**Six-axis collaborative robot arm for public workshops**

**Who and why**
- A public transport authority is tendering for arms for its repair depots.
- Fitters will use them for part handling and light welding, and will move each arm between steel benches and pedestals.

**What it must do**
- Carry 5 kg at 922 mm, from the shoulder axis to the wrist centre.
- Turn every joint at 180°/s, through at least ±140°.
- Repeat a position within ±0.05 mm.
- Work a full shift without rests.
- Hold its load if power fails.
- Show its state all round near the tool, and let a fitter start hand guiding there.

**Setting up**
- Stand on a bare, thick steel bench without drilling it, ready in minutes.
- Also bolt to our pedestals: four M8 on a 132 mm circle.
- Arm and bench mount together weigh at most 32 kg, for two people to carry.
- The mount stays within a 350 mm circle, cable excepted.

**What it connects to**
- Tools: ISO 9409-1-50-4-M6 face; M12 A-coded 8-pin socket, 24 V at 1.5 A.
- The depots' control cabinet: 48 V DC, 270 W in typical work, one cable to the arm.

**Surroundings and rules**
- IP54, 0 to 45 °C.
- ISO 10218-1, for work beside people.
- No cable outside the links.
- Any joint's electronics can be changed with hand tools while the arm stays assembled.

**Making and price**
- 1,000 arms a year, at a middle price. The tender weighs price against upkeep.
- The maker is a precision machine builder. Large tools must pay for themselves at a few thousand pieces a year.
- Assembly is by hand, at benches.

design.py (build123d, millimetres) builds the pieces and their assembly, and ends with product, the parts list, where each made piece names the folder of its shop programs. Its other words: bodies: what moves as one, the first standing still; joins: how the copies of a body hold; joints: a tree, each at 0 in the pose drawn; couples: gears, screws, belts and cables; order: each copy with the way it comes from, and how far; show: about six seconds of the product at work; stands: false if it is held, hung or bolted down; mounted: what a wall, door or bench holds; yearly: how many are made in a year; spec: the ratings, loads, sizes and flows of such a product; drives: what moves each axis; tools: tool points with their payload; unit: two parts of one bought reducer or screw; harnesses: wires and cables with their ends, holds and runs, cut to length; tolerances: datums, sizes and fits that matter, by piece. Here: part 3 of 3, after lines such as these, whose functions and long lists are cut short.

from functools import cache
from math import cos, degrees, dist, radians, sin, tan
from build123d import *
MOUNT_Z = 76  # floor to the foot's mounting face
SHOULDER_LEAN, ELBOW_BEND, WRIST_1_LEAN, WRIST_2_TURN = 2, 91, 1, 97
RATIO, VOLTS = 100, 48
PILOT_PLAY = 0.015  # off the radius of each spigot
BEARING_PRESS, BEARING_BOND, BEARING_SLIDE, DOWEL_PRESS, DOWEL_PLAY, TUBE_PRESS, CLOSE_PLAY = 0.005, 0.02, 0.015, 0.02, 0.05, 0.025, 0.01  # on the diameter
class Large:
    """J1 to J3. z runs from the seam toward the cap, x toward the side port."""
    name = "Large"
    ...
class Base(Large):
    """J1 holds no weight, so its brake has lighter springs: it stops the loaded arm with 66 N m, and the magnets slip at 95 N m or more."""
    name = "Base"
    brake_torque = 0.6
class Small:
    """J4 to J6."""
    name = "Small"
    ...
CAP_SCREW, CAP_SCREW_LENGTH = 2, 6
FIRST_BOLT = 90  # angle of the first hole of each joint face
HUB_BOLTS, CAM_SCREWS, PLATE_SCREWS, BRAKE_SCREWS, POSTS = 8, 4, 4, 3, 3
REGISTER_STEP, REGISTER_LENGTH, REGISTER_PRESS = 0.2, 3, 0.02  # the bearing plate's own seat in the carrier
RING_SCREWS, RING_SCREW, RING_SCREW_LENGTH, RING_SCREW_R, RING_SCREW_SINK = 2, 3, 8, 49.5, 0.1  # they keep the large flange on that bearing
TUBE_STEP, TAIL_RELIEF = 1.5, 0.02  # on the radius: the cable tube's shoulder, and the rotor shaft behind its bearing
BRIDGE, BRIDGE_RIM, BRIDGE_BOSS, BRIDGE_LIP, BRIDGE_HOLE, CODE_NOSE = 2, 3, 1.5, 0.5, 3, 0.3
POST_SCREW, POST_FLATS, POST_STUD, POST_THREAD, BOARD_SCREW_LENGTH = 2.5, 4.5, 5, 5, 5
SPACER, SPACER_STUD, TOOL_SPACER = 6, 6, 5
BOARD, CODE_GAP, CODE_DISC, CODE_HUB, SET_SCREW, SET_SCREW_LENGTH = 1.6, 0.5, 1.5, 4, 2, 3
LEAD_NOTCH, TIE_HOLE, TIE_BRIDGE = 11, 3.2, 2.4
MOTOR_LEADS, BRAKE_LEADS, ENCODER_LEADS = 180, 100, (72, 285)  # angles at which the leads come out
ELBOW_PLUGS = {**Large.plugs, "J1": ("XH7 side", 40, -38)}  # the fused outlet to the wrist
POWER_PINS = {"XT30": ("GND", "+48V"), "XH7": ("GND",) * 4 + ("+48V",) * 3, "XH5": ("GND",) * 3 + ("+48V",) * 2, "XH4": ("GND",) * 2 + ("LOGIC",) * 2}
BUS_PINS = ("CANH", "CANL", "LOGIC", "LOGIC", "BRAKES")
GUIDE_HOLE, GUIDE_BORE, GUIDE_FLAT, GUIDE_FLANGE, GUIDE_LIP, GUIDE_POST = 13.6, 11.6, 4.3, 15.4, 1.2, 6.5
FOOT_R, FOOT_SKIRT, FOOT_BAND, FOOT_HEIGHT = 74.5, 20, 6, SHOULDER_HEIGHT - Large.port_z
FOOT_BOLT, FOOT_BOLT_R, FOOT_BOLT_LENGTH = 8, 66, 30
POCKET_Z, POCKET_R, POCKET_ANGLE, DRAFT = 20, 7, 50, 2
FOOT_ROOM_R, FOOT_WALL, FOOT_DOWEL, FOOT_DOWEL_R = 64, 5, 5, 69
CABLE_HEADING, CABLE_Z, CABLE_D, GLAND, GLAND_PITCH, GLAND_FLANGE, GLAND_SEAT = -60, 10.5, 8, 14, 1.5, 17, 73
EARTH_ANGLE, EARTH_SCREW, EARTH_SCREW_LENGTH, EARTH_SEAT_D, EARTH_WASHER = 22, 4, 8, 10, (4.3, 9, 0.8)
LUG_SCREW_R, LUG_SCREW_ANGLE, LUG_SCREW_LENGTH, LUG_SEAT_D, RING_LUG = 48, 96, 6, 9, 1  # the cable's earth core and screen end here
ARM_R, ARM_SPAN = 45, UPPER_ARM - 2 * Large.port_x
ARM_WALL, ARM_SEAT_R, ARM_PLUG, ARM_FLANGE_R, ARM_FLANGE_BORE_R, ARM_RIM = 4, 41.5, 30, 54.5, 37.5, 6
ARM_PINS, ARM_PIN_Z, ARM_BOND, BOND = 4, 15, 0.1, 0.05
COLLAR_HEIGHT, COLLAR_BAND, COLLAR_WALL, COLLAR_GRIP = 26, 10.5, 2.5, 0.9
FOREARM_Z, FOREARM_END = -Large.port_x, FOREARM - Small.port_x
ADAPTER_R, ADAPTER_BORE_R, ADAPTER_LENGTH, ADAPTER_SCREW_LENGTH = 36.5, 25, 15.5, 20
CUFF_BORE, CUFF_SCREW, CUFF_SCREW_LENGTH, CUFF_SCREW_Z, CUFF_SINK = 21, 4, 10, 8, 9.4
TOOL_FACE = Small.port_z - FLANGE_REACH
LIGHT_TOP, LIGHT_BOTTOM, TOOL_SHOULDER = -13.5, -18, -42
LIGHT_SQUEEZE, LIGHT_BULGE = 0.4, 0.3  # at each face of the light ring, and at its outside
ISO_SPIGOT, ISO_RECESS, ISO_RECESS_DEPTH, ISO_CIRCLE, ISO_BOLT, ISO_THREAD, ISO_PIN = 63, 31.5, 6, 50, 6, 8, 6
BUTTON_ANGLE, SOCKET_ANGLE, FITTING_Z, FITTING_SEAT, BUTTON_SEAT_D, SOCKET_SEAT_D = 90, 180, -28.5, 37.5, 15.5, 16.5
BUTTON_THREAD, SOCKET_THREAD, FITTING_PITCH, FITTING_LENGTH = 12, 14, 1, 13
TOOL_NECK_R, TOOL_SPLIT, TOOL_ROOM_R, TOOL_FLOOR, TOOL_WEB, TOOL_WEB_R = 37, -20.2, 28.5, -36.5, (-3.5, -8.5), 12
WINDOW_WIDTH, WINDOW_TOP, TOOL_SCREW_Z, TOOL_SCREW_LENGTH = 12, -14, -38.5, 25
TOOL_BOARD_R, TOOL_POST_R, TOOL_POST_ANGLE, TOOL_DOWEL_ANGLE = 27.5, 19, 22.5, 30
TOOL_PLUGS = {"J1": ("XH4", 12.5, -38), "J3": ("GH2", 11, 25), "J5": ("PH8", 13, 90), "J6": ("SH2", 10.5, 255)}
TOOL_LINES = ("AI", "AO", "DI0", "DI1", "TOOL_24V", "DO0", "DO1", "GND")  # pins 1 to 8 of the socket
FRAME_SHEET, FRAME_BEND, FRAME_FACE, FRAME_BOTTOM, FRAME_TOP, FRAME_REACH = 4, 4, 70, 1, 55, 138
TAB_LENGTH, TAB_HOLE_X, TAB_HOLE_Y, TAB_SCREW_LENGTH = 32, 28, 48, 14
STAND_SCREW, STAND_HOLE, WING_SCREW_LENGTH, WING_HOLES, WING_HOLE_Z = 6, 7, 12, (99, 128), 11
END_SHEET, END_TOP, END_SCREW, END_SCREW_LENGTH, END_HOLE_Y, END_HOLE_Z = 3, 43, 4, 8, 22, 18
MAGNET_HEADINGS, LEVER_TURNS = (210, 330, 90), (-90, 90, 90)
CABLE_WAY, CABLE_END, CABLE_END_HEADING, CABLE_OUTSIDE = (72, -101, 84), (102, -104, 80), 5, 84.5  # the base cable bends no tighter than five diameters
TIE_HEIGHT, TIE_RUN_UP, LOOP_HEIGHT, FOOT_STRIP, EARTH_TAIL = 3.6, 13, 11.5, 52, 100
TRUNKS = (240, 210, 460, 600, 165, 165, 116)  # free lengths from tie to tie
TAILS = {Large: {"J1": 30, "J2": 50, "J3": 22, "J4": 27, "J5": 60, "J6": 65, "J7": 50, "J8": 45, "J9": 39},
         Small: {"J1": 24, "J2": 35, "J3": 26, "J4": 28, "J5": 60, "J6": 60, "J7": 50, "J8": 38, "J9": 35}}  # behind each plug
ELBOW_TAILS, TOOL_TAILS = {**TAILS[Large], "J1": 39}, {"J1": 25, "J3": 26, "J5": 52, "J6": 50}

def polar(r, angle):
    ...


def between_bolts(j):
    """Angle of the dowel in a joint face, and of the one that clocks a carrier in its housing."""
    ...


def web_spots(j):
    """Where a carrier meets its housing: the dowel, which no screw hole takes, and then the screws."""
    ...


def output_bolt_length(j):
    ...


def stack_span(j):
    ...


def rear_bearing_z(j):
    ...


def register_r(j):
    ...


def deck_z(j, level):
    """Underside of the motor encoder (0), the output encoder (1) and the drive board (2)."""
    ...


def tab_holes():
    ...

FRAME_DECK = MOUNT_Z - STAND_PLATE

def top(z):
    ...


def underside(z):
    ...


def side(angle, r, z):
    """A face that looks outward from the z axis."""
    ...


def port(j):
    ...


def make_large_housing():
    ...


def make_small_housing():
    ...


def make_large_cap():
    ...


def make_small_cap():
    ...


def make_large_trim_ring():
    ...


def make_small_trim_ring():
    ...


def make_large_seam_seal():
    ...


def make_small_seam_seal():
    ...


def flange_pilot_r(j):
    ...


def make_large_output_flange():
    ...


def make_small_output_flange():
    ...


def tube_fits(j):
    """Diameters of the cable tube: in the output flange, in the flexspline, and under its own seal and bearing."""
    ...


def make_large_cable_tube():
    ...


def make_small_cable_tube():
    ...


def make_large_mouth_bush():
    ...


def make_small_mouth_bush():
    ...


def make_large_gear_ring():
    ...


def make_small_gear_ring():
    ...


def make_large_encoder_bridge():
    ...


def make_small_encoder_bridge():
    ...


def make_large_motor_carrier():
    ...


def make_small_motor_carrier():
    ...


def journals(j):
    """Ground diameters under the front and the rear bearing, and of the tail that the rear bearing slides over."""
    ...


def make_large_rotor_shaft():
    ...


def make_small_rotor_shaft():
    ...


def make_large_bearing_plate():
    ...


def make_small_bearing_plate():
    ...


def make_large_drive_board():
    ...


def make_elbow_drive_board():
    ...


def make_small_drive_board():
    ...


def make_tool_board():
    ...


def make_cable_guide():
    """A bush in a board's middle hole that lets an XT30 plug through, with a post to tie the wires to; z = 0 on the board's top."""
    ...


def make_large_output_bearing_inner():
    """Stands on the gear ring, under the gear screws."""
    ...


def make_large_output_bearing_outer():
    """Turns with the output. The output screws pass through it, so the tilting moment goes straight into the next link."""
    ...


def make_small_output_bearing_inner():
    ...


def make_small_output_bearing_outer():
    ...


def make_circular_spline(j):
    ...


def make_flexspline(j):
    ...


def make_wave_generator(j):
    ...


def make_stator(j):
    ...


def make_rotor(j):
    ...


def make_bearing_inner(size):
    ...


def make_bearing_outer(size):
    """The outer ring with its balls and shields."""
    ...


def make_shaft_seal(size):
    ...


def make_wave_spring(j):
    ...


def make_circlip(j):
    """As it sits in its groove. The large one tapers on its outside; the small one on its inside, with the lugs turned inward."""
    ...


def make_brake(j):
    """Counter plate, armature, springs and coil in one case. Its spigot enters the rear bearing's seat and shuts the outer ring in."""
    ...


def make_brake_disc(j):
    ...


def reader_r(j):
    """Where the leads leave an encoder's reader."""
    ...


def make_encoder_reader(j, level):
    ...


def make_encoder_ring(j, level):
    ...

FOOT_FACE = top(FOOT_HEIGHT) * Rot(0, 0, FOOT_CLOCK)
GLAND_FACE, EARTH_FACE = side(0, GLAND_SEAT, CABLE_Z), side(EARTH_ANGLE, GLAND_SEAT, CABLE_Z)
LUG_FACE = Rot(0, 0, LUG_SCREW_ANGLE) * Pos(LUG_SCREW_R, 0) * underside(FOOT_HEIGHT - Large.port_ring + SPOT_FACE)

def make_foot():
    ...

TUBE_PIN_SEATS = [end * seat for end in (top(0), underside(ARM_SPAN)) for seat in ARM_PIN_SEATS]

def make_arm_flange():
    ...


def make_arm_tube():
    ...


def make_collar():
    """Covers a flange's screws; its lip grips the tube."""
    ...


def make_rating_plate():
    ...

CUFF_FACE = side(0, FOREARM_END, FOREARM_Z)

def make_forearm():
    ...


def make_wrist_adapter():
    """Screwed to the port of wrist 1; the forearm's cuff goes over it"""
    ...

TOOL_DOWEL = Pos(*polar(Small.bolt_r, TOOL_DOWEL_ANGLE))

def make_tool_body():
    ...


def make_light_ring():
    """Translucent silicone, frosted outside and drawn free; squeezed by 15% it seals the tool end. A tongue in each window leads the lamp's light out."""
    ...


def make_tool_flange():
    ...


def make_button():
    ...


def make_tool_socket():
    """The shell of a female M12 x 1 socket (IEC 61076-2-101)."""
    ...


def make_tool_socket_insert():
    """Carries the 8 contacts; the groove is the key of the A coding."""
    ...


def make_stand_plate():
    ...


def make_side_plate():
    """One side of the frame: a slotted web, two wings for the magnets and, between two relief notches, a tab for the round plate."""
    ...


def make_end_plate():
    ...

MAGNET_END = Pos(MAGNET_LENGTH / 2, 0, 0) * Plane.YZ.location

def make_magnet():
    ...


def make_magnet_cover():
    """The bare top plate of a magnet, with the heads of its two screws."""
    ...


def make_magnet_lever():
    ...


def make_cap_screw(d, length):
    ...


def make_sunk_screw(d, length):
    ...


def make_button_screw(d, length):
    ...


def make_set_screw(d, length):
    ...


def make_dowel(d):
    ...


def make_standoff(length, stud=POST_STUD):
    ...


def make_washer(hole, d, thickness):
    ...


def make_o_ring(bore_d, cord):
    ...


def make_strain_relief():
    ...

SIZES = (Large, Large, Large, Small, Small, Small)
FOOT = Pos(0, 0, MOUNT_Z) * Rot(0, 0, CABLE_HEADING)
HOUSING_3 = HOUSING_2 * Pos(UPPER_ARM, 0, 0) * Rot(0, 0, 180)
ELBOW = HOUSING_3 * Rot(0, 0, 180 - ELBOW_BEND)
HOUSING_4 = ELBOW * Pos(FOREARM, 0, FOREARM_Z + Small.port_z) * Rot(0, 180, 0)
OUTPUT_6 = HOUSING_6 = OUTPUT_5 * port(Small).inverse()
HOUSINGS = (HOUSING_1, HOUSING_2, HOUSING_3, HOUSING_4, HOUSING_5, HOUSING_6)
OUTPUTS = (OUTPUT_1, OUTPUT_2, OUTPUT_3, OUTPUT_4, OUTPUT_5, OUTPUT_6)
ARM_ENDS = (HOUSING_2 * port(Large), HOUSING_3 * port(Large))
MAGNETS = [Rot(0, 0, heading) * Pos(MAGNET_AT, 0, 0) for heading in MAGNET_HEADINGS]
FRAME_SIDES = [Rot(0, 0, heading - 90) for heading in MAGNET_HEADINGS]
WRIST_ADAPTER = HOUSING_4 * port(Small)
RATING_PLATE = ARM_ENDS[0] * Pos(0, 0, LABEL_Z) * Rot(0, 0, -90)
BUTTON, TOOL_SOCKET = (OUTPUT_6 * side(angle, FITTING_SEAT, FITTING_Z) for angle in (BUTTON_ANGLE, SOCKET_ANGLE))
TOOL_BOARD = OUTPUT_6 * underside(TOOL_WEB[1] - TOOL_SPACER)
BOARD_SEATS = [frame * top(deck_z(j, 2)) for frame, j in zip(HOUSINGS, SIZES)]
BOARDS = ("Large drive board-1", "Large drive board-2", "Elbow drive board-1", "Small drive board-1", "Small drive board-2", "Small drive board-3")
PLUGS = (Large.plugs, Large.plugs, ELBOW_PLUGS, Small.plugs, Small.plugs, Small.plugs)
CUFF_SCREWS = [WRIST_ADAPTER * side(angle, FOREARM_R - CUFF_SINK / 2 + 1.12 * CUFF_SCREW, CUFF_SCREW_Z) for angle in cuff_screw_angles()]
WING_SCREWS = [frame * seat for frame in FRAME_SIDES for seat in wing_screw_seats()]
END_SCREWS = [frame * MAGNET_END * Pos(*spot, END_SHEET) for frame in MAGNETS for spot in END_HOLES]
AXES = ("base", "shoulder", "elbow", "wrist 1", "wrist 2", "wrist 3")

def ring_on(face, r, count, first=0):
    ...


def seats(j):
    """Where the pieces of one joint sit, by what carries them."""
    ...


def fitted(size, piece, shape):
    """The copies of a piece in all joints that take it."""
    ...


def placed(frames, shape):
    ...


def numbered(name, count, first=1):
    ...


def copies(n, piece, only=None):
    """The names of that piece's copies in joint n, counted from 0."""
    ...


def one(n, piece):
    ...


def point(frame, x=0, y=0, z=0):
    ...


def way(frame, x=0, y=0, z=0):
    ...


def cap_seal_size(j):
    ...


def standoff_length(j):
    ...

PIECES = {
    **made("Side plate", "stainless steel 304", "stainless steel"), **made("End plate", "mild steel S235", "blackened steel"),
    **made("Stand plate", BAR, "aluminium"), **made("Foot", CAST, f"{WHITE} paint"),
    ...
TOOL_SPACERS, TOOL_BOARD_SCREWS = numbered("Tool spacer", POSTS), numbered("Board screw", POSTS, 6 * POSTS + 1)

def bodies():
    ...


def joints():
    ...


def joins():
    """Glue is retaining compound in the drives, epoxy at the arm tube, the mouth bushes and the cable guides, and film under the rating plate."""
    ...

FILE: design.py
def tolerances():
    """Pilots, bearing seats, seal tracks and dowel holes, and the standard's fits at the tool face."""
    def fit(d, z, size, face=Location()):
        return {"at": point(face, z=z), "d": round(d, 3), "size": size, "ra": 0.8}

    def coaxial(d, z, size):
        return {**fit(d, z, size), "position": 0.015}

    def pin_hole(d, spot, z):
        return {"at": point(Pos(*spot), z=z), "d": d, "size": "H7", "position": 0.03}

    def spigot(j):
        return fit(2 * (j.spigot_r - PILOT_PLAY), -1, "js6")

    def pilot(j, face):
        return fit(2 * j.spigot_r, -1.5, "H7", face)

    tool_dowel = polar(Small.bolt_r, TOOL_DOWEL_ANGLE)
    table = {"Tool flange": [fit(ISO_RECESS, TOOL_FACE + 3, "H7"), fit(ISO_SPIGOT, TOOL_FACE + 3, "h8"), fit(2 * TOOL_NECK_R, TOOL_SPLIT + 1, "H7"),
                             pin_hole(ISO_PIN, polar(ISO_CIRCLE / 2, BUTTON_ANGLE), TOOL_FACE + 3), pin_hole(Small.dowel + DOWEL_PLAY, tool_dowel, TOOL_SPLIT - 1)],
             "Tool body": [pilot(Small, top(0)), fit(2 * (TOOL_NECK_R - PILOT_PLAY), TOOL_SPLIT + 1, "js6"), pin_hole(Small.dowel - DOWEL_PRESS, tool_dowel, TOOL_SPLIT + 1)],
             "Arm flange": [spigot(Large), fit(2 * (ARM_SEAT_R - ARM_BOND), ARM_PLUG, "h8")],
             "Arm tube": [fit(2 * ARM_SEAT_R, z, "H8") for z in (ARM_PLUG, ARM_SPAN - ARM_PLUG)],
             "Wrist adapter": [spigot(Small), fit(2 * (ADAPTER_R - PILOT_PLAY), 3, "js6")],
             "Foot": [pilot(Large, FOOT_FACE)], "Forearm": [pilot(Large, top(0)), fit(2 * ADAPTER_R, -3, "H7", CUFF_FACE)]}
    datums = {}
    for j in (Large, Small):
        front, rear, dowel = j.motor_z - 2, rear_bearing_z(j) + 2, web_spots(j)[0]
        pieces = {
            "housing": [fit(2 * j.carrier_r, j.web[0] + 2, "H7"), pilot(j, port(j)), pin_hole(j.web_dowel + DOWEL_PLAY, dowel, j.web[0] + 2)],
            "motor carrier": [fit(2 * (j.gear_r + PILOT_PLAY), j.gear_end - 1, "H6"), coaxial(j.front_bearing[1] + CLOSE_PLAY, front, "JS6"),
                              coaxial(2 * register_r(j), j.carrier_end - 1.5, "JS6"),
                              fit(2 * (j.carrier_r - PILOT_PLAY), j.web[0] + 2, "js6"), fit(2 * j.stator_r + 0.04, stack_span(j)[1], "H7"),
                              fit(j.shaft_seal[1], j.gear_end + 2, "H8"), pin_hole(j.web_dowel - DOWEL_PRESS, dowel, j.web[0] - 2)],
            "bearing plate": [fit(2 * register_r(j) + REGISTER_PRESS, j.carrier_end - 1.5, "js6"), coaxial(j.rear_bearing[1] + CLOSE_PLAY, rear, "JS6")],
            "rotor shaft": [*[fit(d, z, "js5") for d, z in zip(journals(j), (front, rear))], fit(j.tube_seal[1], j.shaft_z + 2, "H8")],  # k5 on the bearings' bores
            "output flange": [spigot(j), fit(2 * (j.pilot_r - TUBE_STEP), 2, "H6"), fit(2 * j.rim_r, 2, "h9"),
                              *[fit(2 * flange_pilot_r(j), j.rim + 1, "js6")] * (j is Large)],
            "cable tube": [fit(d, z, "js5") for d, z in zip(tube_fits(j)[1:], (j.spline_z + 2, j.motor_z))] + [fit(tube_fits(j)[0], 2, "js6")],
            "gear ring": [fit(2 * j.ring_r + CLOSE_PLAY, j.ring_z + 2, "JS6")],
            "encoder bridge": [fit(j.tube_bearing[1] + BEARING_BOND, deck_z(j, 1), "JS7"), fit(j.tube_bearing[1] + 2 * (BRIDGE_BOSS - PILOT_PLAY), deck_z(j, 1) + 1, "h8")]}
        table.update({f"{j.name} {piece}": features for piece, features in pieces.items()})
        lobe = Rot(0, 0, between_bolts(j))  # datums: the face that gear or plate seats on, and its pilot
        datums[f"{j.name} motor carrier"] = {"datums": [point(lobe, j.cup_r, 0, j.gear_end), point(lobe, j.gear_r + PILOT_PLAY, 0, j.gear_end - 1)]}
        datums[f"{j.name} bearing plate"] = {"datums": [point(lobe, j.plate_screw_r, 0, j.carrier_end), point(lobe, register_r(j) + REGISTER_PRESS / 2, 0, j.carrier_end - 1.5)]}
    return {**{piece: {"general": "ISO 2768-fH", **datums.get(piece, {}), "features": features} for piece, features in table.items()},
            "together": [["Arm tube", "Arm flange"]]}


# ---- Order of assembly
def put(names, frame, sign=1, travel=30):
    """A step along the z axis of a frame."""
    return {"put": [names] if isinstance(names, str) else names, "from": way(frame, z=sign), "travel": travel}


def group(name, first, *steps):
    return {"group": name, "steps": [{"put": [first]}, *steps]}


def into(n, sign, *pieces, travel=None):
    """Pieces of joint n go in from the cap's side (1) or the output's (-1)."""
    return put([copy for piece in pieces for copy in copies(n, piece)], HOUSINGS[n], sign, travel or SIZES[n].length)


def motor_unit(n):
    """The rotor is lowered in on a mandrel. The rear bearing goes on with the shaft's nose on an anvil; the front one floats on the wave spring."""
    axis = AXES[n]
    return [
        group(f"{axis} rotor", one(n, "rotor shaft"), into(n, -1, "tube seal"), into(n, 1, "rotor"), into(n, -1, "front bearing inner ring", "front bearing outer ring")),
        group(f"{axis} motor", one(n, "motor carrier"), into(n, 1, "carrier dowel"), into(n, 1, "stator"), into(n, 1, "wave spring"),
              put(f"@{axis} rotor", HOUSINGS[n], 1, SIZES[n].length), into(n, 1, "bearing plate"), into(n, 1, "plate screw"),
              into(n, 1, "rear bearing inner ring", "rear bearing outer ring"), into(n, 1, "circlip"),
              into(n, -1, "shaft seal"), into(n, -1, "wave generator"), into(n, -1, "cam screw"))]


def gear_unit(n):
    """The two splines are meshed first, in plain view, on a bench mandrel that carries the flexspline's boss true to the output bearing."""
    return group(f"{AXES[n]} gear", one(n, "gear ring"), into(n, -1, "output bearing inner ring", "output bearing outer ring"),
                 into(n, 1, "circular spline"), into(n, 1, "flexspline"))


def drive_unit(n):
    """The wave generator enters the meshed splines last, turning slowly. The gear screws are tightened while it turns, so that the circular spline centres on it;
    the upper spacers while the output turns, so that the bridge centres on the cable tube. The run-in records ripple and the brake's torque."""
    axis, frame, far, spacers = AXES[n], HOUSINGS[n], SIZES[n].length, copies(n, "spacer")
    return [
        *motor_unit(n), gear_unit(n),
        group(f"{axis} output", one(n, "output flange"), into(n, 1, "cable tube"), into(n, -1, "mouth bush", travel=12)),
        group(f"{axis} bridge", one(n, "encoder bridge"), into(n, 1, "tube bearing inner ring", "tube bearing outer ring", travel=12)),
        group(f"{axis} drive", f"@{axis} gear", put(f"@{axis} motor", frame, 1, far), into(n, -1, "gear screw"),
              put(f"@{axis} output", frame, -1, far), into(n, -1, "ring screw", "hub screw"),
              into(n, 1, "brake", "brake disc"), into(n, 1, "brake screw"), into(n, 1, "standoff"),
              into(n, 1, "motor encoder reader", "motor encoder ring"), put(copies(n, "encoder set screw", "rotor"), frame * side(0, 0, 0)), put(spacers[:POSTS], frame),
              put(f"@{axis} bridge", frame), into(n, 1, "output encoder reader", "output encoder ring"),
              put(copies(n, "encoder set screw", "output"), OUTPUTS[n] * side(0, 0, 0)), put(spacers[POSTS:], frame))]


def drive_on_face(n):
    return [into(n, 1, "dowel", travel=15), put(f"@{AXES[n]} drive", HOUSINGS[n]), into(n, 1, "output screw")]


def sealed_housing(n, *steps):
    return group(f"{AXES[n]} housing", one(n, "housing"), into(n, -1, "seam seal", travel=12), *steps)


def housing_over_drive(n, name=None):
    """It slides on two guide rods, screwed into the carrier's lobes for the job, which keep the greased seam seal clear of the drive."""
    return [put(f"@{name or AXES[n] + ' housing'}", HOUSINGS[n], 1, SIZES[n].length), into(n, 1, "housing screw")]


def flanged_housing(n):
    """Shoulder or elbow: the arm flange is screwed on before there is a tube in the driver's way."""
    end = ARM_ENDS[n - 1]
    return sealed_housing(n, put(f"Arm dowel-{n}", end), put(f"Arm flange-{n}", end), put(numbered("Arm screw", Large.bolts, (n - 1) * Large.bolts + 1), end, 1, 50))


def upper_arm_link():
    """The tube is bonded on the shoulder's flange, reamed and pinned, and both collars go over its free end. The elbow's flange is bonded in a jig
    that holds the housings' seats parallel; its collar stays slid back until those pins are in and the chips are blown out."""
    shoulder, elbow = ARM_ENDS
    pins = [put(f"Arm pin-{k}", shoulder * seat) for k, seat in enumerate(TUBE_PIN_SEATS, 1)]
    slid_back = {"aside": {"Collar-2": [2 * COLLAR_HEIGHT * v for v in way(elbow, z=1)]}}
    return group("upper arm link", "@shoulder housing", put("Arm tube-1", shoulder, 1, 50), *pins[:ARM_PINS],
                 put("Collar-1", shoulder, 1, ARM_SPAN), put("Collar-2", elbow, -1, 50),
                 put("@elbow housing", elbow, -1, 50), *[{**pin, **slid_back} for pin in pins[ARM_PINS:]], put("Rating plate-1", RATING_PLATE * side(0, 0, 0)))


def order():
    """Every screw gets thread locker, which also seals the holes that go through; joint faces and the foot's sole get flange sealant."""
    up = Location()
    return [
        group("stand", "Stand plate-1", put(numbered("Side plate", 3), up, -1), put(numbered("Tab screw", 6), up, -1, 80), put(numbered("Foot dowel", 2), up),
              *[put([f"Magnet-{k}", f"Magnet cover-{k}", f"Magnet lever-{k}"], frame * MAGNET_END, 1, 60) for k, frame in enumerate(MAGNETS, 1)],
              *[put(f"Wing screw-{k}", frame) for k, frame in enumerate(WING_SCREWS, 1)],
              *[put(name, frame * MAGNET_END) for k, frame in enumerate(MAGNETS, 1) for name in (f"End plate-{k}", numbered("End plate screw", 2, 2 * k - 1))]),
        group("foot", "Foot-1", put("Strain relief-1", FOOT * GLAND_FACE, 1, 12), put("Earth washer-1", FOOT * EARTH_FACE, 1, 12),
              put("Earth screw-1", FOOT * EARTH_FACE, 1, 12), put("Earth lug screw-1", FOOT * LUG_FACE, 1, FOOT_HEIGHT)),
        put("@stand", up), put("@foot", up), put(numbered("Foot bolt", 4), up, 1, 100),
        *[step for n in range(6) for step in drive_unit(n)], *[sealed_housing(n) for n in (0, 4, 5)], flanged_housing(1), flanged_housing(2), upper_arm_link(),
        *drive_on_face(0), *housing_over_drive(0), *drive_on_face(1), *housing_over_drive(1, "upper arm link"),
        sealed_housing(3, put("Adapter dowel-1", WRIST_ADAPTER), put("Wrist adapter-1", WRIST_ADAPTER), put(numbered("Adapter screw", Small.bolts), WRIST_ADAPTER)),
        group("forearm", "Forearm-1", put("@wrist 1 housing", WRIST_ADAPTER, -1), *[put(f"Cuff screw-{k}", frame) for k, frame in enumerate(CUFF_SCREWS, 1)], *drive_on_face(2)),
        put("@forearm", HOUSING_3, -1, Large.length), into(2, 1, "housing screw"),
        group("wrist", "Tool body-1", *drive_on_face(5), *housing_over_drive(5), *drive_on_face(4), *housing_over_drive(4), *drive_on_face(3)),
        put("@wrist", HOUSING_4, -1, Small.length), into(3, 1, "housing screw"),
        *[step for n, board in enumerate(BOARDS) for step in (put(board, HOUSINGS[n]), into(n, 1, "board screw", travel=30), into(n, 1, "cable guide", travel=30))],
        put(TOOL_SPACERS, TOOL_BOARD), put("Tool board-1", TOOL_BOARD), put(TOOL_BOARD_SCREWS, TOOL_BOARD), put("Cable guide-7", TOOL_BOARD),
        put("Tool dowel-1", OUTPUT_6, -1), put("Light ring-1", OUTPUT_6, -1),
        group("tool flange", "Tool flange-1", put("Button-1", BUTTON), put(["Tool socket-1", "Tool socket insert-1"], TOOL_SOCKET)),
        put("@tool flange", OUTPUT_6, -1), put(numbered("Tool screw", Small.bolts), OUTPUT_6, -1, 40),
        *[into(n, 1, piece, travel=15) for n in range(6) for piece in ("cap seal", "cap", "cap screw", "trim ring")]]

# ---- Wiring
# Rails, all 48 V, from the controller's cabinet by the base cable, and from board to board by the link harnesses:
#   +48V, 6 A (13 A at peaks), for the motor bridges. Its fuses are 10 A slow in the cabinet and 8 A on the elbow's board, behind which the three wrists draw
#     4.8 A at rated torque and speed and 8.5 A at their peaks, on three 3 A contacts. The cabinet's braking chopper (54 V) lies on the arm's side of the contactors.
#   LOGIC, 1.15 A on two 1 A contacts, fused at 2 A, for the tool board and the drives' electronics: 12 V for gate drivers, 3.3 V for controller and encoders.
#   BRAKES, 0.63 A, fused at 1 A, for the six brake coils.
#   The tool board, behind a fuse of 1.5 A, makes 24 V 1.5 A (limited to 1.6 A at the socket), 5 V 0.3 A and 3.3 V.
# Each drive board serves its own joint: motor at J5, thermistor at J6, brake at J7, motor encoder at J8, output encoder at J9.
#   The tool board serves the socket at J5 and the hand-guiding button at J6.
# The stop button is at the cabinet. The motors brake the arm; after 0.5 s two monitored contactors in series cut +48V and BRAKES. Either shuts all brakes
#   without a processor's help, and no motor can feed BRAKES. LOGIC stays on, so the tool keeps its grip, the ring shows the stop and the encoders are still read.
# The cable's earth core and screen end on a lug in the foot, and each drive board returns its switching noise to its housing through a capacitor.
CORES = {"+48V": "red", "GND": "black", "CANH": "white", "CANL": "blue", "LOGIC": "orange", "BRAKES": "brown"}
BASE_CORES = ("+48V", "GND", *BUS_PINS)
BUS_AMPS = {"CANH": 0.05, "CANL": 0.05, "LOGIC": 1.15, "BRAKES": 0.63}
LINK_AMPS = (6, 5.6, 5.2, 4.8, 3.2, 1.6, 0)  # on +48V, from the base cable outward


def around(n, r, angle, z):
    return point(HOUSINGS[n], *polar(r, angle), z)


def board_top(j):
    return deck_z(j, 2) + BOARD


def beside_board(j):
    """The middle of the gap between board and housing."""
    return (j.board_r + j.radius - j.wall) / 2


def over_edge(n, ref):
    """Up beside the board and in to a plug."""
    j = SIZES[n]
    housing, r, angle = j.plugs[ref]
    height = {"XT": 4, "MR": 4, "XH": 13, "PH": 11, "GH": 10.5, "SH": 9.5}[housing[:2]]
    return [around(n, beside_board(j), angle, board_top(j) - 1), around(n, (max(r, j.board_r - 8) + beside_board(j)) / 2, angle, board_top(j) + height)]


def power_pins(plug):
    return POWER_PINS[plug[0].split()[0]]


def wire(gauge, colour):
    return f"AWG{gauge} {colour} PTFE flex"


def guide_tie(name, frame):
    return {"tie": name, "at": point(frame, 2 - GUIDE_FLAT, 0, TIE_HEIGHT), "along": way(frame, z=1)}


def by_tube(n):
    """One end of a link harness: its board, plugs, tie, the tails behind the tie, and the way to the tie."""
    j, frame = SIZES[n], HOUSINGS[n]
    lengths = ELBOW_TAILS if PLUGS[n] is ELBOW_PLUGS else TAILS[j]
    tails = {ref: [lengths[ref], around(n, 4, j.plugs[ref][2], board_top(j) + LOOP_HEIGHT)] for ref in ("J1", "J3")}
    return BOARDS[n], PLUGS[n], guide_tie(one(n, "cable guide"), frame * top(board_top(j))), tails, [point(frame, z=z) for z in (0, j.motor_z, j.brake_end)]


def by_port(n):
    j, frame = SIZES[n], HOUSINGS[n]
    edge, rise = frame * Rot(0, 0, j.tie_angle), j.tie_angle - degrees(TIE_RUN_UP / j.board_r)
    tie = {"tie": BOARDS[n], "at": point(edge, j.board_r - TIE_BRIDGE / 2, 0, board_top(j) + 2.1), "along": way(edge, 0, 1)}
    tails = {ref: [TAILS[j][ref]] for ref in ("J2", "J4")}
    return BOARDS[n], PLUGS[n], tie, tails, [point(frame, j.port_x - j.spigot, 0, j.port_z), around(n, beside_board(j), rise, deck_z(j, 1))]


def at_tool():
    frame = TOOL_BOARD * top(BOARD)
    tails = {ref: [TOOL_TAILS[ref], point(frame, *polar(5, TOOL_PLUGS[ref][2]), LOOP_HEIGHT + 3)] for ref in ("J1", "J3")}
    return "Tool board-1", TOOL_PLUGS, guide_tie("Cable guide-7", frame), tails, []


def half_harness(key, board, plugs, tie, tails, _):
    """Ends, hold and runs of one end, and its contacts by net. From the elbow on, the crimped contacts pass the tube first, and then click into their housings."""
    power, bus = tails
    pins = {power: power_pins(plugs[power]), bus: BUS_PINS[:int(plugs[bus][0][2])]}
    ends = {f"{key}{ref}": {"board": board, "ref": ref, "after": "Cable guide-7", "fitted_in_place": power == "J1" and plugs in (ELBOW_PLUGS, Small.plugs)} for ref in tails}
    contacts = {net: [f"{key}{ref}.{k}" for k, pin in enumerate(pins[ref], 1) if pin == net] for ref in tails for net in pins[ref]}
    return ends, {key: {**tie, "after": "Cable guide-7"}}, [[key, *tails[power], key + power], {"via": [key, *tails[bus], key + bus], "cover": "twisted"}], contacts


def link_wires(k, near, far):
    """A net's current is shared among its wires; GND brings back that of all rails."""
    behind_fuse = {"+48V": "WRIST_48V>+48V"} if PLUGS[k - 1] is ELBOW_PLUGS else {}
    pairs, amps = {net: list(zip(near[net], far[net])) for net in far}, {**BUS_AMPS, "+48V": LINK_AMPS[k]}
    amps["GND"] = sum(amps[rail] for rail in ("+48V", "LOGIC", "BRAKES") if rail in far)
    return [[behind_fuse.get(net, net), start, end, wire(26 if net in BUS_PINS else 16 if len(ends) == 1 else 22, CORES[net]), round(amps[net] / len(ends), 2)]
            for net, ends in pairs.items() for start, end in ends]


def link_harness(k, name, after, near, far, *between):
    """Made and tested on the bench, and threaded as its link is closed."""
    (ends, holds, runs, pins), (far_ends, far_holds, far_runs, far_pins) = half_harness("a", *near), half_harness("b", *far)
    return {"name": name, "after": after, "ends": {**ends, **far_ends}, "holds": {**holds, **far_holds},
            "runs": [{"via": ["a", TRUNKS[k], *reversed(near[-1]), *between, *far[-1], "b"], "cover": "twisted"}, *runs, *far_runs], "wires": link_wires(k, pins, far_pins)}


def base_harness():
    """Threaded through the gland while the foot is on the bench, where it gets its plugs and lug and is tested."""
    far, gland, lug = by_tube(0), FOOT * GLAND_FACE, FOOT * LUG_FACE
    ends, holds, runs, pins = half_harness("b", *far)
    wires = link_wires(0, {net: [f"strip.{k}" for k, core in enumerate(BASE_CORES, 1) if core == net] for net in CORES}, pins)
    amps = {net: load for net, *_, load in wires}
    cores = [[net, str(k), str(k), f"{CORES[net]} {0.14 if net in BUS_PINS else 1.5} mm2", amps[net]] for k, net in enumerate(BASE_CORES, 1)]
    earth = str(len(cores) + 1)
    return {"name": "Base cable", "after": "Strain relief-1",
            "ends": {"cabinet": {"by": "open", "at": CABLE_END, "out": [*polar(-1, CABLE_END_HEADING), 0.15]},
                     "strip": {"by": "strip", "at": point(FOOT, FOOT_STRIP, 0, CABLE_Z), "along": way(FOOT, -1)},
                     "earth": {"on": "Earth lug screw-1", "by": f"ring M{EARTH_SCREW}", "at": point(lug), "out": way(lug, -1), "row": way(lug, z=1), "after": "Earth lug screw-1", "fitted_in_place": True},
                     **{name: {**end, "fitted_in_place": True} for name, end in ends.items()}},
            "holds": {"gland": {"by": "Strain relief-1", "at": point(gland), "along": way(gland, z=1)}, **holds},
            "runs": [["cabinet", CABLE_OUTSIDE, list(CABLE_WAY), "gland", GLAND_SEAT - FOOT_STRIP, "strip"], ["strip", EARTH_TAIL, "earth"],
                     {"via": ["strip", TRUNKS[0], point(FOOT, 12, 0, 25), *far[-1], "b"], "cover": "twisted"}, *runs],
            "cables": [{"kind": "3x1.5+5x0.14 screened cable", "d": CABLE_D, "from": "cabinet", "to": "strip", "cores": [*cores, ["PE", earth, earth, "green-yellow 1.5 mm2", 0]]}],
            "wires": [*wires, ["PE", f"strip.{earth}", "earth.1", "1.5 mm2 green-yellow"]]}


def leads(name, after, unit_end, board, ref, via, wires, **plug):
    """The leads that a unit comes with, and their plug. wires: net, gauge, colour and amps, in the order of the pins."""
    return {"name": name, "after": after, "ends": {"unit": {"by": "lead", **unit_end}, "plug": {"board": board, "ref": ref, "after": "Cable guide-7", **plug}},
            "runs": [["unit", *via, "plug"]], "wires": [[net, f"unit.{k}", f"plug.{k}", wire(gauge, colour), amps] for k, (net, gauge, colour, amps) in enumerate(wires, 1)]}


def joint_leads(n):
    j, frame = SIZES[n], HOUSINGS[n]
    winding_end, gauge = stack_span(j)[1] + j.winding, 16 if j is Large else 22

    def lead(name, piece, ref, r, angle, z, wires, upward=False):
        at = frame * Rot(0, 0, angle) * Pos(r, 0, z)
        end = {"on": one(n, piece), "at": point(at), "out": way(at, z=1) if upward else way(at, 1), "row": way(at, 0, 1), "pitch": 2.1 if wires[0][1] == 16 else 1.2}
        first = [around(n, r + 2, angle, j.plate_end + 3)] if upward else []
        return leads(f"{AXES[n].capitalize()} {name}", one(n, piece), end, BOARDS[n], ref, [TAILS[j][ref], *first, *over_edge(n, ref)], wires)

    def encoder(prefix):
        return [(net, 28, colour, 0.05) for net, colour in (("+3V3", "red"), ("GND", "black"), (f"{prefix}_CLK", "green"), (f"{prefix}_DATA", "white"))]

    return [lead("motor", "stator", "J5", j.lead_r, MOTOR_LEADS - 3, winding_end,
                 [(phase, gauge, colour, round(j.motor_watts / VOLTS, 1)) for phase, colour in zip("UVW", ("yellow", "green", "blue"))], True),
            lead("thermistor", "stator", "J6", j.lead_r, MOTOR_LEADS + 5, winding_end, [("NTC", 30, "grey", 0.001), ("GND", 30, "grey", 0.001)], True),
            lead("brake", "brake", "J7", j.brake_r, BRAKE_LEADS, j.brake_end - 3, [(net, 26, "brown", round(j.brake_watts / VOLTS, 2)) for net in ("BRAKES", "COIL")]),
            lead("motor encoder", "motor encoder reader", "J8", reader_r(j), ENCODER_LEADS[0], deck_z(j, 0) + BOARD + 1, encoder("M")),
            lead("output encoder", "output encoder reader", "J9", reader_r(j), ENCODER_LEADS[1], deck_z(j, 1) + BOARD + 1, encoder("O"))]


def tool_leads():
    def lead(name, frame, ref, via, wires, **plug):
        end = {"on": f"{name}-1", "at": point(frame, z=-FITTING_LENGTH), "out": way(frame, z=-1), "row": way(frame, 0, 1), "pitch": 1.1}
        return leads(name, "Cable guide-7", end, "Tool board-1", ref, [TOOL_TAILS[ref], *[point(TOOL_BOARD, *spot) for spot in via]], wires, **plug)

    colours = ("white", "brown", "green", "yellow", "grey", "pink", "blue", "red")
    return [lead("Tool socket", TOOL_SOCKET, "J5", [(-12, 4, 17), (-4, 12, 17)], [(net, 24, colour, 1.5 if net in ("TOOL_24V", "GND") else 0.1) for net, colour in zip(TOOL_LINES, colours)],
                 fitted_in_place=True),
            lead("Button", BUTTON, "J6", [(-1, -14, 17)], [("BUTTON", 28, "white", 0.001), ("GND", 28, "black", 0.001)])]


def harnesses():
    links = (("Shoulder link", "@shoulder drive", by_port(0), by_tube(1)), ("Upper arm", "Rating plate-1", by_port(1), by_port(2)),
             ("Forearm", "@elbow drive", by_tube(2), by_port(3), point(ELBOW, 12, 0, FOREARM_Z + 22), point(ELBOW, Large.radius, 0, FOREARM_Z)),
             ("Wrist 1 link", "@wrist 1 drive", by_tube(3), by_port(4)), ("Wrist 2 link", "@wrist 2 drive", by_tube(4), by_port(5)),
             ("Tool link", "@wrist 3 drive", by_tube(5), at_tool()))
    return [base_harness(), *[link_harness(k, *link) for k, link in enumerate(links, 1)], *[lead for n in range(6) for lead in joint_leads(n)], *tool_leads()]


def reach(base, shoulder, elbow, tilt, turn, seconds):
    return {"move": dict(zip(AXES, (base, shoulder, elbow, shoulder + elbow + SHOULDER_LEAN, WRIST_2_TURN - 90 + tilt, turn))), "seconds": seconds}


if __name__ == "__main__":
    assembly = Compound(children=[
        top(MOUNT_Z) * make_stand_plate(),  # Stand plate-1
        *placed(FRAME_SIDES, make_side_plate()),  # Side plate
        *placed([Pos(*spot) * underside(FRAME_DECK - FRAME_SHEET) for spot in tab_holes()], make_cap_screw(STAND_SCREW, TAB_SCREW_LENGTH)),  # Tab screw
        *placed(MAGNETS, make_magnet()),  # Magnet
        *placed(MAGNETS, make_magnet_cover()),  # Magnet cover
        *placed([frame * Rot(0, 0, turn) for frame, turn in zip(MAGNETS, LEVER_TURNS)], make_magnet_lever()),  # Magnet lever
        *placed(WING_SCREWS, make_button_screw(STAND_SCREW, WING_SCREW_LENGTH)),  # Wing screw
        *placed([frame * MAGNET_END for frame in MAGNETS], make_end_plate()),  # End plate
        *placed(END_SCREWS, make_button_screw(END_SCREW, END_SCREW_LENGTH)),  # End plate screw
        FOOT * make_foot(),  # Foot-1
        *placed(ring_on(FOOT * top(POCKET_Z), FOOT_BOLT_R, 4, 45), make_cap_screw(FOOT_BOLT, FOOT_BOLT_LENGTH)),  # Foot bolt
        *placed(ring_on(FOOT * top(-FOOT_DOWEL), FOOT_DOWEL_R, 2, 90), make_dowel(FOOT_DOWEL)),  # Foot dowel
        FOOT * GLAND_FACE * make_strain_relief(),  # Strain relief-1
        FOOT * EARTH_FACE * make_washer(*EARTH_WASHER),  # Earth washer-1
        FOOT * EARTH_FACE * top(EARTH_WASHER[2]) * make_button_screw(EARTH_SCREW, EARTH_SCREW_LENGTH),  # Earth screw-1
        FOOT * LUG_FACE * top(RING_LUG) * make_cap_screw(EARTH_SCREW, LUG_SCREW_LENGTH),  # Earth lug screw-1
        ARM_ENDS[0] * make_arm_tube(),  # Arm tube-1
        *placed(ARM_ENDS, make_arm_flange()),  # Arm flange
        *placed([end * Pos(*polar(Large.bolt_r, between_bolts(Large)), -Large.dowel) for end in ARM_ENDS], make_dowel(Large.dowel)),  # Arm dowel
        *placed([seat for end in ARM_ENDS for seat in ring_on(end * top(ARM_RIM), Large.bolt_r, Large.bolts, FIRST_BOLT)], make_cap_screw(Large.bolt, Large.bolt_length)),  # Arm screw
        *placed([ARM_ENDS[0] * seat * top(-0.2 - 2 * Large.dowel) for seat in TUBE_PIN_SEATS], make_dowel(Large.dowel)),  # Arm pin
        *placed(ARM_ENDS, make_collar()),  # Collar
        RATING_PLATE * make_rating_plate(),  # Rating plate-1
        ELBOW * make_forearm(),  # Forearm-1
        WRIST_ADAPTER * make_wrist_adapter(),  # Wrist adapter-1
        WRIST_ADAPTER * seats(Small)["output"]["dowel"][0] * make_dowel(Small.dowel),  # Adapter dowel-1
        *placed(ring_on(WRIST_ADAPTER * top(ADAPTER_LENGTH), Small.bolt_r, Small.bolts, FIRST_BOLT), make_cap_screw(Small.bolt, ADAPTER_SCREW_LENGTH)),  # Adapter screw
        *placed(CUFF_SCREWS, make_sunk_screw(CUFF_SCREW, CUFF_SCREW_LENGTH)),  # Cuff screw
        *fitted(Large, "housing", make_large_housing()),  # Large housing
        *fitted(Large, "cap", make_large_cap()),  # Large cap
        *fitted(Large, "trim ring", make_large_trim_ring()),  # Large trim ring
        *fitted(Large, "output flange", make_large_output_flange()),  # Large output flange
        *fitted(Large, "cable tube", make_large_cable_tube()),  # Large cable tube
        *fitted(Large, "motor carrier", make_large_motor_carrier()),  # Large motor carrier
        *fitted(Large, "rotor shaft", make_large_rotor_shaft()),  # Large rotor shaft
        *fitted(Large, "bearing plate", make_large_bearing_plate()),  # Large bearing plate
        *placed(BOARD_SEATS[:2], make_large_drive_board()),  # Large drive board
        BOARD_SEATS[2] * make_elbow_drive_board(),  # Elbow drive board-1
        *fitted(Large, "output bearing inner ring", make_large_output_bearing_inner()),  # Large output bearing inner ring
        *fitted(Large, "output bearing outer ring", make_large_output_bearing_outer()),  # Large output bearing outer ring
        *fitted(Large, "circular spline", make_circular_spline(Large)),  # Large circular spline
        *fitted(Large, "flexspline", make_flexspline(Large)),  # Large flexspline
        *fitted(Large, "wave generator", make_wave_generator(Large)),  # Large wave generator
        *fitted(Large, "stator", make_stator(Large)),  # Large stator
        *fitted(Large, "rotor", make_rotor(Large)),  # Large rotor
        *fitted(Large, "wave spring", make_wave_spring(Large)),  # Large wave spring
        *fitted(Large, "circlip", make_circlip(Large)),  # Large circlip
        *fitted(Base, "brake", make_brake(Base)),  # Base brake
        *fitted(Base, "brake disc", make_brake_disc(Base)),  # Base brake disc
        *fitted(Large, "brake", make_brake(Large)),  # Large brake
        *fitted(Large, "brake disc", make_brake_disc(Large)),  # Large brake disc
        *fitted(Large, "front bearing inner ring", make_bearing_inner(Large.front_bearing)),  # Large front bearing inner ring
        *fitted(Large, "front bearing outer ring", make_bearing_outer(Large.front_bearing)),  # Large front bearing outer ring
        *fitted(Large, "rear bearing inner ring", make_bearing_inner(Large.rear_bearing)),  # Large rear bearing inner ring
        *fitted(Large, "rear bearing outer ring", make_bearing_outer(Large.rear_bearing)),  # Large rear bearing outer ring
        *fitted(Large, "motor encoder reader", make_encoder_reader(Large, 0)),  # Large motor encoder reader
        *fitted(Large, "motor encoder ring", make_encoder_ring(Large, 0)),  # Large motor encoder ring
        *fitted(Large, "output encoder reader", make_encoder_reader(Large, 1)),  # Large output encoder reader
        *fitted(Large, "output encoder ring", make_encoder_ring(Large, 1)),  # Large output encoder ring
        *fitted(Large, "shaft seal", make_shaft_seal(Large.shaft_seal)),  # Large shaft seal
        *fitted(Large, "seam seal", make_large_seam_seal()),  # Large seam seal
        *fitted(Large, "mouth bush", make_large_mouth_bush()),  # Large mouth bush
        *fitted(Large, "gear ring", make_large_gear_ring()),  # Large gear ring
        *fitted(Large, "encoder bridge", make_large_encoder_bridge()),  # Large encoder bridge
        *fitted(Large, "tube seal", make_shaft_seal(Large.tube_seal)),  # Large tube seal
        *fitted(Large, "tube bearing inner ring", make_bearing_inner(Large.tube_bearing)),  # Large tube bearing inner ring
        *fitted(Large, "tube bearing outer ring", make_bearing_outer(Large.tube_bearing)),  # Large tube bearing outer ring
        *fitted(Large, "carrier dowel", make_dowel(Large.web_dowel)),  # Large carrier dowel
        *fitted(Large, "cap seal", make_o_ring(*cap_seal_size(Large))),  # Large cap seal
        *fitted(Large, "standoff", make_standoff(standoff_length(Large))),  # Large standoff
        *fitted(Large, "dowel", make_dowel(Large.dowel)),  # Large dowel
        *fitted(Large, "output screw", make_cap_screw(Large.bolt, output_bolt_length(Large))),  # Large output screw
        *fitted(Large, "housing screw", make_cap_screw(Large.bolt, Large.bolt_length)),  # Large housing screw
        *fitted(Large, "hub screw", make_cap_screw(Large.hub_bolt, Large.hub_bolt_length)),  # Large hub screw
        *fitted(Large, "ring screw", make_sunk_screw(RING_SCREW, RING_SCREW_LENGTH)),  # Large ring screw
        *fitted(Large, "gear screw", make_cap_screw(Large.bolt, Large.gear_bolt_length)),  # Large gear screw
        *fitted(Large, "cam screw", make_cap_screw(Large.screw, Large.cam_screw_length)),  # Large cam screw
        *fitted(Large, "plate screw", make_cap_screw(Large.screw, Large.plate_screw_length)),  # Large plate screw
        *fitted(Large, "brake screw", make_cap_screw(Large.screw, Large.brake_screw_length)),  # Large brake screw
        *fitted(Small, "housing", make_small_housing()),  # Small housing
        *fitted(Small, "cap", make_small_cap()),  # Small cap
        *fitted(Small, "trim ring", make_small_trim_ring()),  # Small trim ring
        *fitted(Small, "output flange", make_small_output_flange()),  # Small output flange
        *fitted(Small, "cable tube", make_small_cable_tube()),  # Small cable tube
        *fitted(Small, "motor carrier", make_small_motor_carrier()),  # Small motor carrier
        *fitted(Small, "rotor shaft", make_small_rotor_shaft()),  # Small rotor shaft
        *fitted(Small, "bearing plate", make_small_bearing_plate()),  # Small bearing plate
        *placed(BOARD_SEATS[3:], make_small_drive_board()),  # Small drive board
        *fitted(Small, "output bearing inner ring", make_small_output_bearing_inner()),  # Small output bearing inner ring
        *fitted(Small, "output bearing outer ring", make_small_output_bearing_outer()),  # Small output bearing outer ring
        *fitted(Small, "circular spline", make_circular_spline(Small)),  # Small circular spline
        *fitted(Small, "flexspline", make_flexspline(Small)),  # Small flexspline
        *fitted(Small, "wave generator", make_wave_generator(Small)),  # Small wave generator
        *fitted(Small, "stator", make_stator(Small)),  # Small stator
        *fitted(Small, "rotor", make_rotor(Small)),  # Small rotor
        *fitted(Small, "wave spring", make_wave_spring(Small)),  # Small wave spring
        *fitted(Small, "circlip", make_circlip(Small)),  # Small circlip
        *fitted(Small, "brake", make_brake(Small)),  # Small brake
        *fitted(Small, "brake disc", make_brake_disc(Small)),  # Small brake disc
        *fitted(Small, "front bearing inner ring", make_bearing_inner(Small.front_bearing)),  # Small front bearing inner ring
        *fitted(Small, "front bearing outer ring", make_bearing_outer(Small.front_bearing)),  # Small front bearing outer ring
        *fitted(Small, "rear bearing inner ring", make_bearing_inner(Small.rear_bearing)),  # Small rear bearing inner ring
        *fitted(Small, "rear bearing outer ring", make_bearing_outer(Small.rear_bearing)),  # Small rear bearing outer ring
        *fitted(Small, "motor encoder reader", make_encoder_reader(Small, 0)),  # Small motor encoder reader
        *fitted(Small, "motor encoder ring", make_encoder_ring(Small, 0)),  # Small motor encoder ring
        *fitted(Small, "output encoder reader", make_encoder_reader(Small, 1)),  # Small output encoder reader
        *fitted(Small, "output encoder ring", make_encoder_ring(Small, 1)),  # Small output encoder ring
        *fitted(Small, "shaft seal", make_shaft_seal(Small.shaft_seal)),  # Small shaft seal
        *fitted(Small, "seam seal", make_small_seam_seal()),  # Small seam seal
        *fitted(Small, "mouth bush", make_small_mouth_bush()),  # Small mouth bush
        *fitted(Small, "gear ring", make_small_gear_ring()),  # Small gear ring
        *fitted(Small, "encoder bridge", make_small_encoder_bridge()),  # Small encoder bridge
        *fitted(Small, "tube seal", make_shaft_seal(Small.tube_seal)),  # Small tube seal
        *fitted(Small, "tube bearing inner ring", make_bearing_inner(Small.tube_bearing)),  # Small tube bearing inner ring
        *fitted(Small, "tube bearing outer ring", make_bearing_outer(Small.tube_bearing)),  # Small tube bearing outer ring
        *fitted(Small, "carrier dowel", make_dowel(Small.web_dowel)),  # Small carrier dowel
        *fitted(Small, "cap seal", make_o_ring(*cap_seal_size(Small))),  # Small cap seal
        *fitted(Small, "standoff", make_standoff(standoff_length(Small))),  # Small standoff
        *fitted(Small, "dowel", make_dowel(Small.dowel)),  # Small dowel
        *fitted(Small, "output screw", make_cap_screw(Small.bolt, output_bolt_length(Small))),  # Small output screw
        *fitted(Small, "housing screw", make_cap_screw(Small.bolt, Small.bolt_length)),  # Small housing screw
        *fitted(Small, "hub screw", make_cap_screw(Small.hub_bolt, Small.hub_bolt_length)),  # Small hub screw
        *fitted(Small, "gear screw", make_cap_screw(Small.bolt, Small.gear_bolt_length)),  # Small gear screw
        *fitted(Small, "cam screw", make_cap_screw(Small.screw, Small.cam_screw_length)),  # Small cam screw
        *fitted(Small, "plate screw", make_cap_screw(Small.screw, Small.plate_screw_length)),  # Small plate screw
        *fitted(Small, "brake screw", make_cap_screw(Small.screw, Small.brake_screw_length)),  # Small brake screw
        *fitted(None, "encoder set screw", make_set_screw(SET_SCREW, SET_SCREW_LENGTH)),  # Encoder set screw
        *fitted(None, "spacer", make_standoff(SPACER, SPACER_STUD)),  # Spacer
        *fitted(None, "board screw", make_cap_screw(POST_SCREW, BOARD_SCREW_LENGTH)),  # Board screw
        *fitted(None, "cable guide", make_cable_guide()),  # Cable guide
        *fitted(None, "cap screw", make_sunk_screw(CAP_SCREW, CAP_SCREW_LENGTH)),  # Cap screw
        OUTPUT_6 * make_tool_body(),  # Tool body-1
        OUTPUT_6 * top(LIGHT_BOTTOM - LIGHT_SQUEEZE) * make_light_ring(),  # Light ring-1
        OUTPUT_6 * make_tool_flange(),  # Tool flange-1
        *placed(ring_on(OUTPUT_6 * underside(TOOL_SCREW_Z), Small.bolt_r, Small.bolts, between_bolts(Small)), make_cap_screw(Small.bolt, TOOL_SCREW_LENGTH)),  # Tool screw
        OUTPUT_6 * TOOL_DOWEL * top(TOOL_SPLIT - Small.dowel) * make_dowel(Small.dowel),  # Tool dowel-1
        BUTTON * make_button(),  # Button-1
        TOOL_SOCKET * make_tool_socket(),  # Tool socket-1
        TOOL_SOCKET * make_tool_socket_insert(),  # Tool socket insert-1
        TOOL_BOARD * make_tool_board(),  # Tool board-1
        *placed(ring_on(TOOL_BOARD * top(-TOOL_SPACER), TOOL_POST_R, POSTS, TOOL_POST_ANGLE), make_standoff(TOOL_SPACER)),  # Tool spacer
        *placed(ring_on(TOOL_BOARD * top(BOARD), TOOL_POST_R, POSTS, TOOL_POST_ANGLE), make_cap_screw(POST_SCREW, BOARD_SCREW_LENGTH)),  # Board screw
        TOOL_BOARD * top(BOARD) * make_cable_guide(),  # Cable guide-7
    ])

product = {
    "name": "Six-axis collaborative robot arm, 5 kg, on a magnetic stand",
    "yearly": 1000,
    "pieces": PIECES,
    "bodies": bodies(),
    "joins": joins(),
    "joints": joints(),
    # a flexspline turns against its wave generator; at the first two axes it stands, and the housing turns
    "couples": [{"follows": f"{axis} rotor", "drive": axis, "ratio": RATIO if n < 2 else -RATIO, "between": [one(n, "wave generator"), one(n, "flexspline")], "unit": True}
                for n, axis in enumerate(AXES)],
    "drives": [{"joint": axis, "by": [one(n, "stator"), one(n, "rotor")], "rated": SIZES[n].rated, "peak": SIZES[n].peak, "speed": 180, "brake": True}
               for n, axis in enumerate(AXES)],
    "tools": [{"on": "Tool flange-1", "at": point(OUTPUT_6, z=TOOL_FACE), "payload_kg": 5}],
    "harnesses": harnesses(),
    "tolerances": tolerances(),
    "order": order(),
    "show": [reach(-80, -15, 5, 0, -80, 1), reach(-80, -32, -12, 0, -80, 0.7), reach(-80, -10, 10, 0, -80, 0.7),
             reach(100, -25, 25, 40, 100, 1.8), reach(100, -42, 15, 40, 100, 0.7), {"move": dict.fromkeys(AXES, 0), "seconds": 1.2}],
    "stands": False,
    "mounted": numbered("Magnet", 3),  # they cling to a steel table or workpiece; on them the controller holds the base axis to 80 N m, and its brake gives less
    # 22 kg for the arm, and an estimate of 5.5 kg for the stand
    "spec": {"grams": 27500, "volts": VOLTS, "watts": 270, "ip": 54, "celsius": [0, 45], "mates": [["Tool flange-1", "PCD 50"], ["Foot-1", "PCD 132"]]},
}
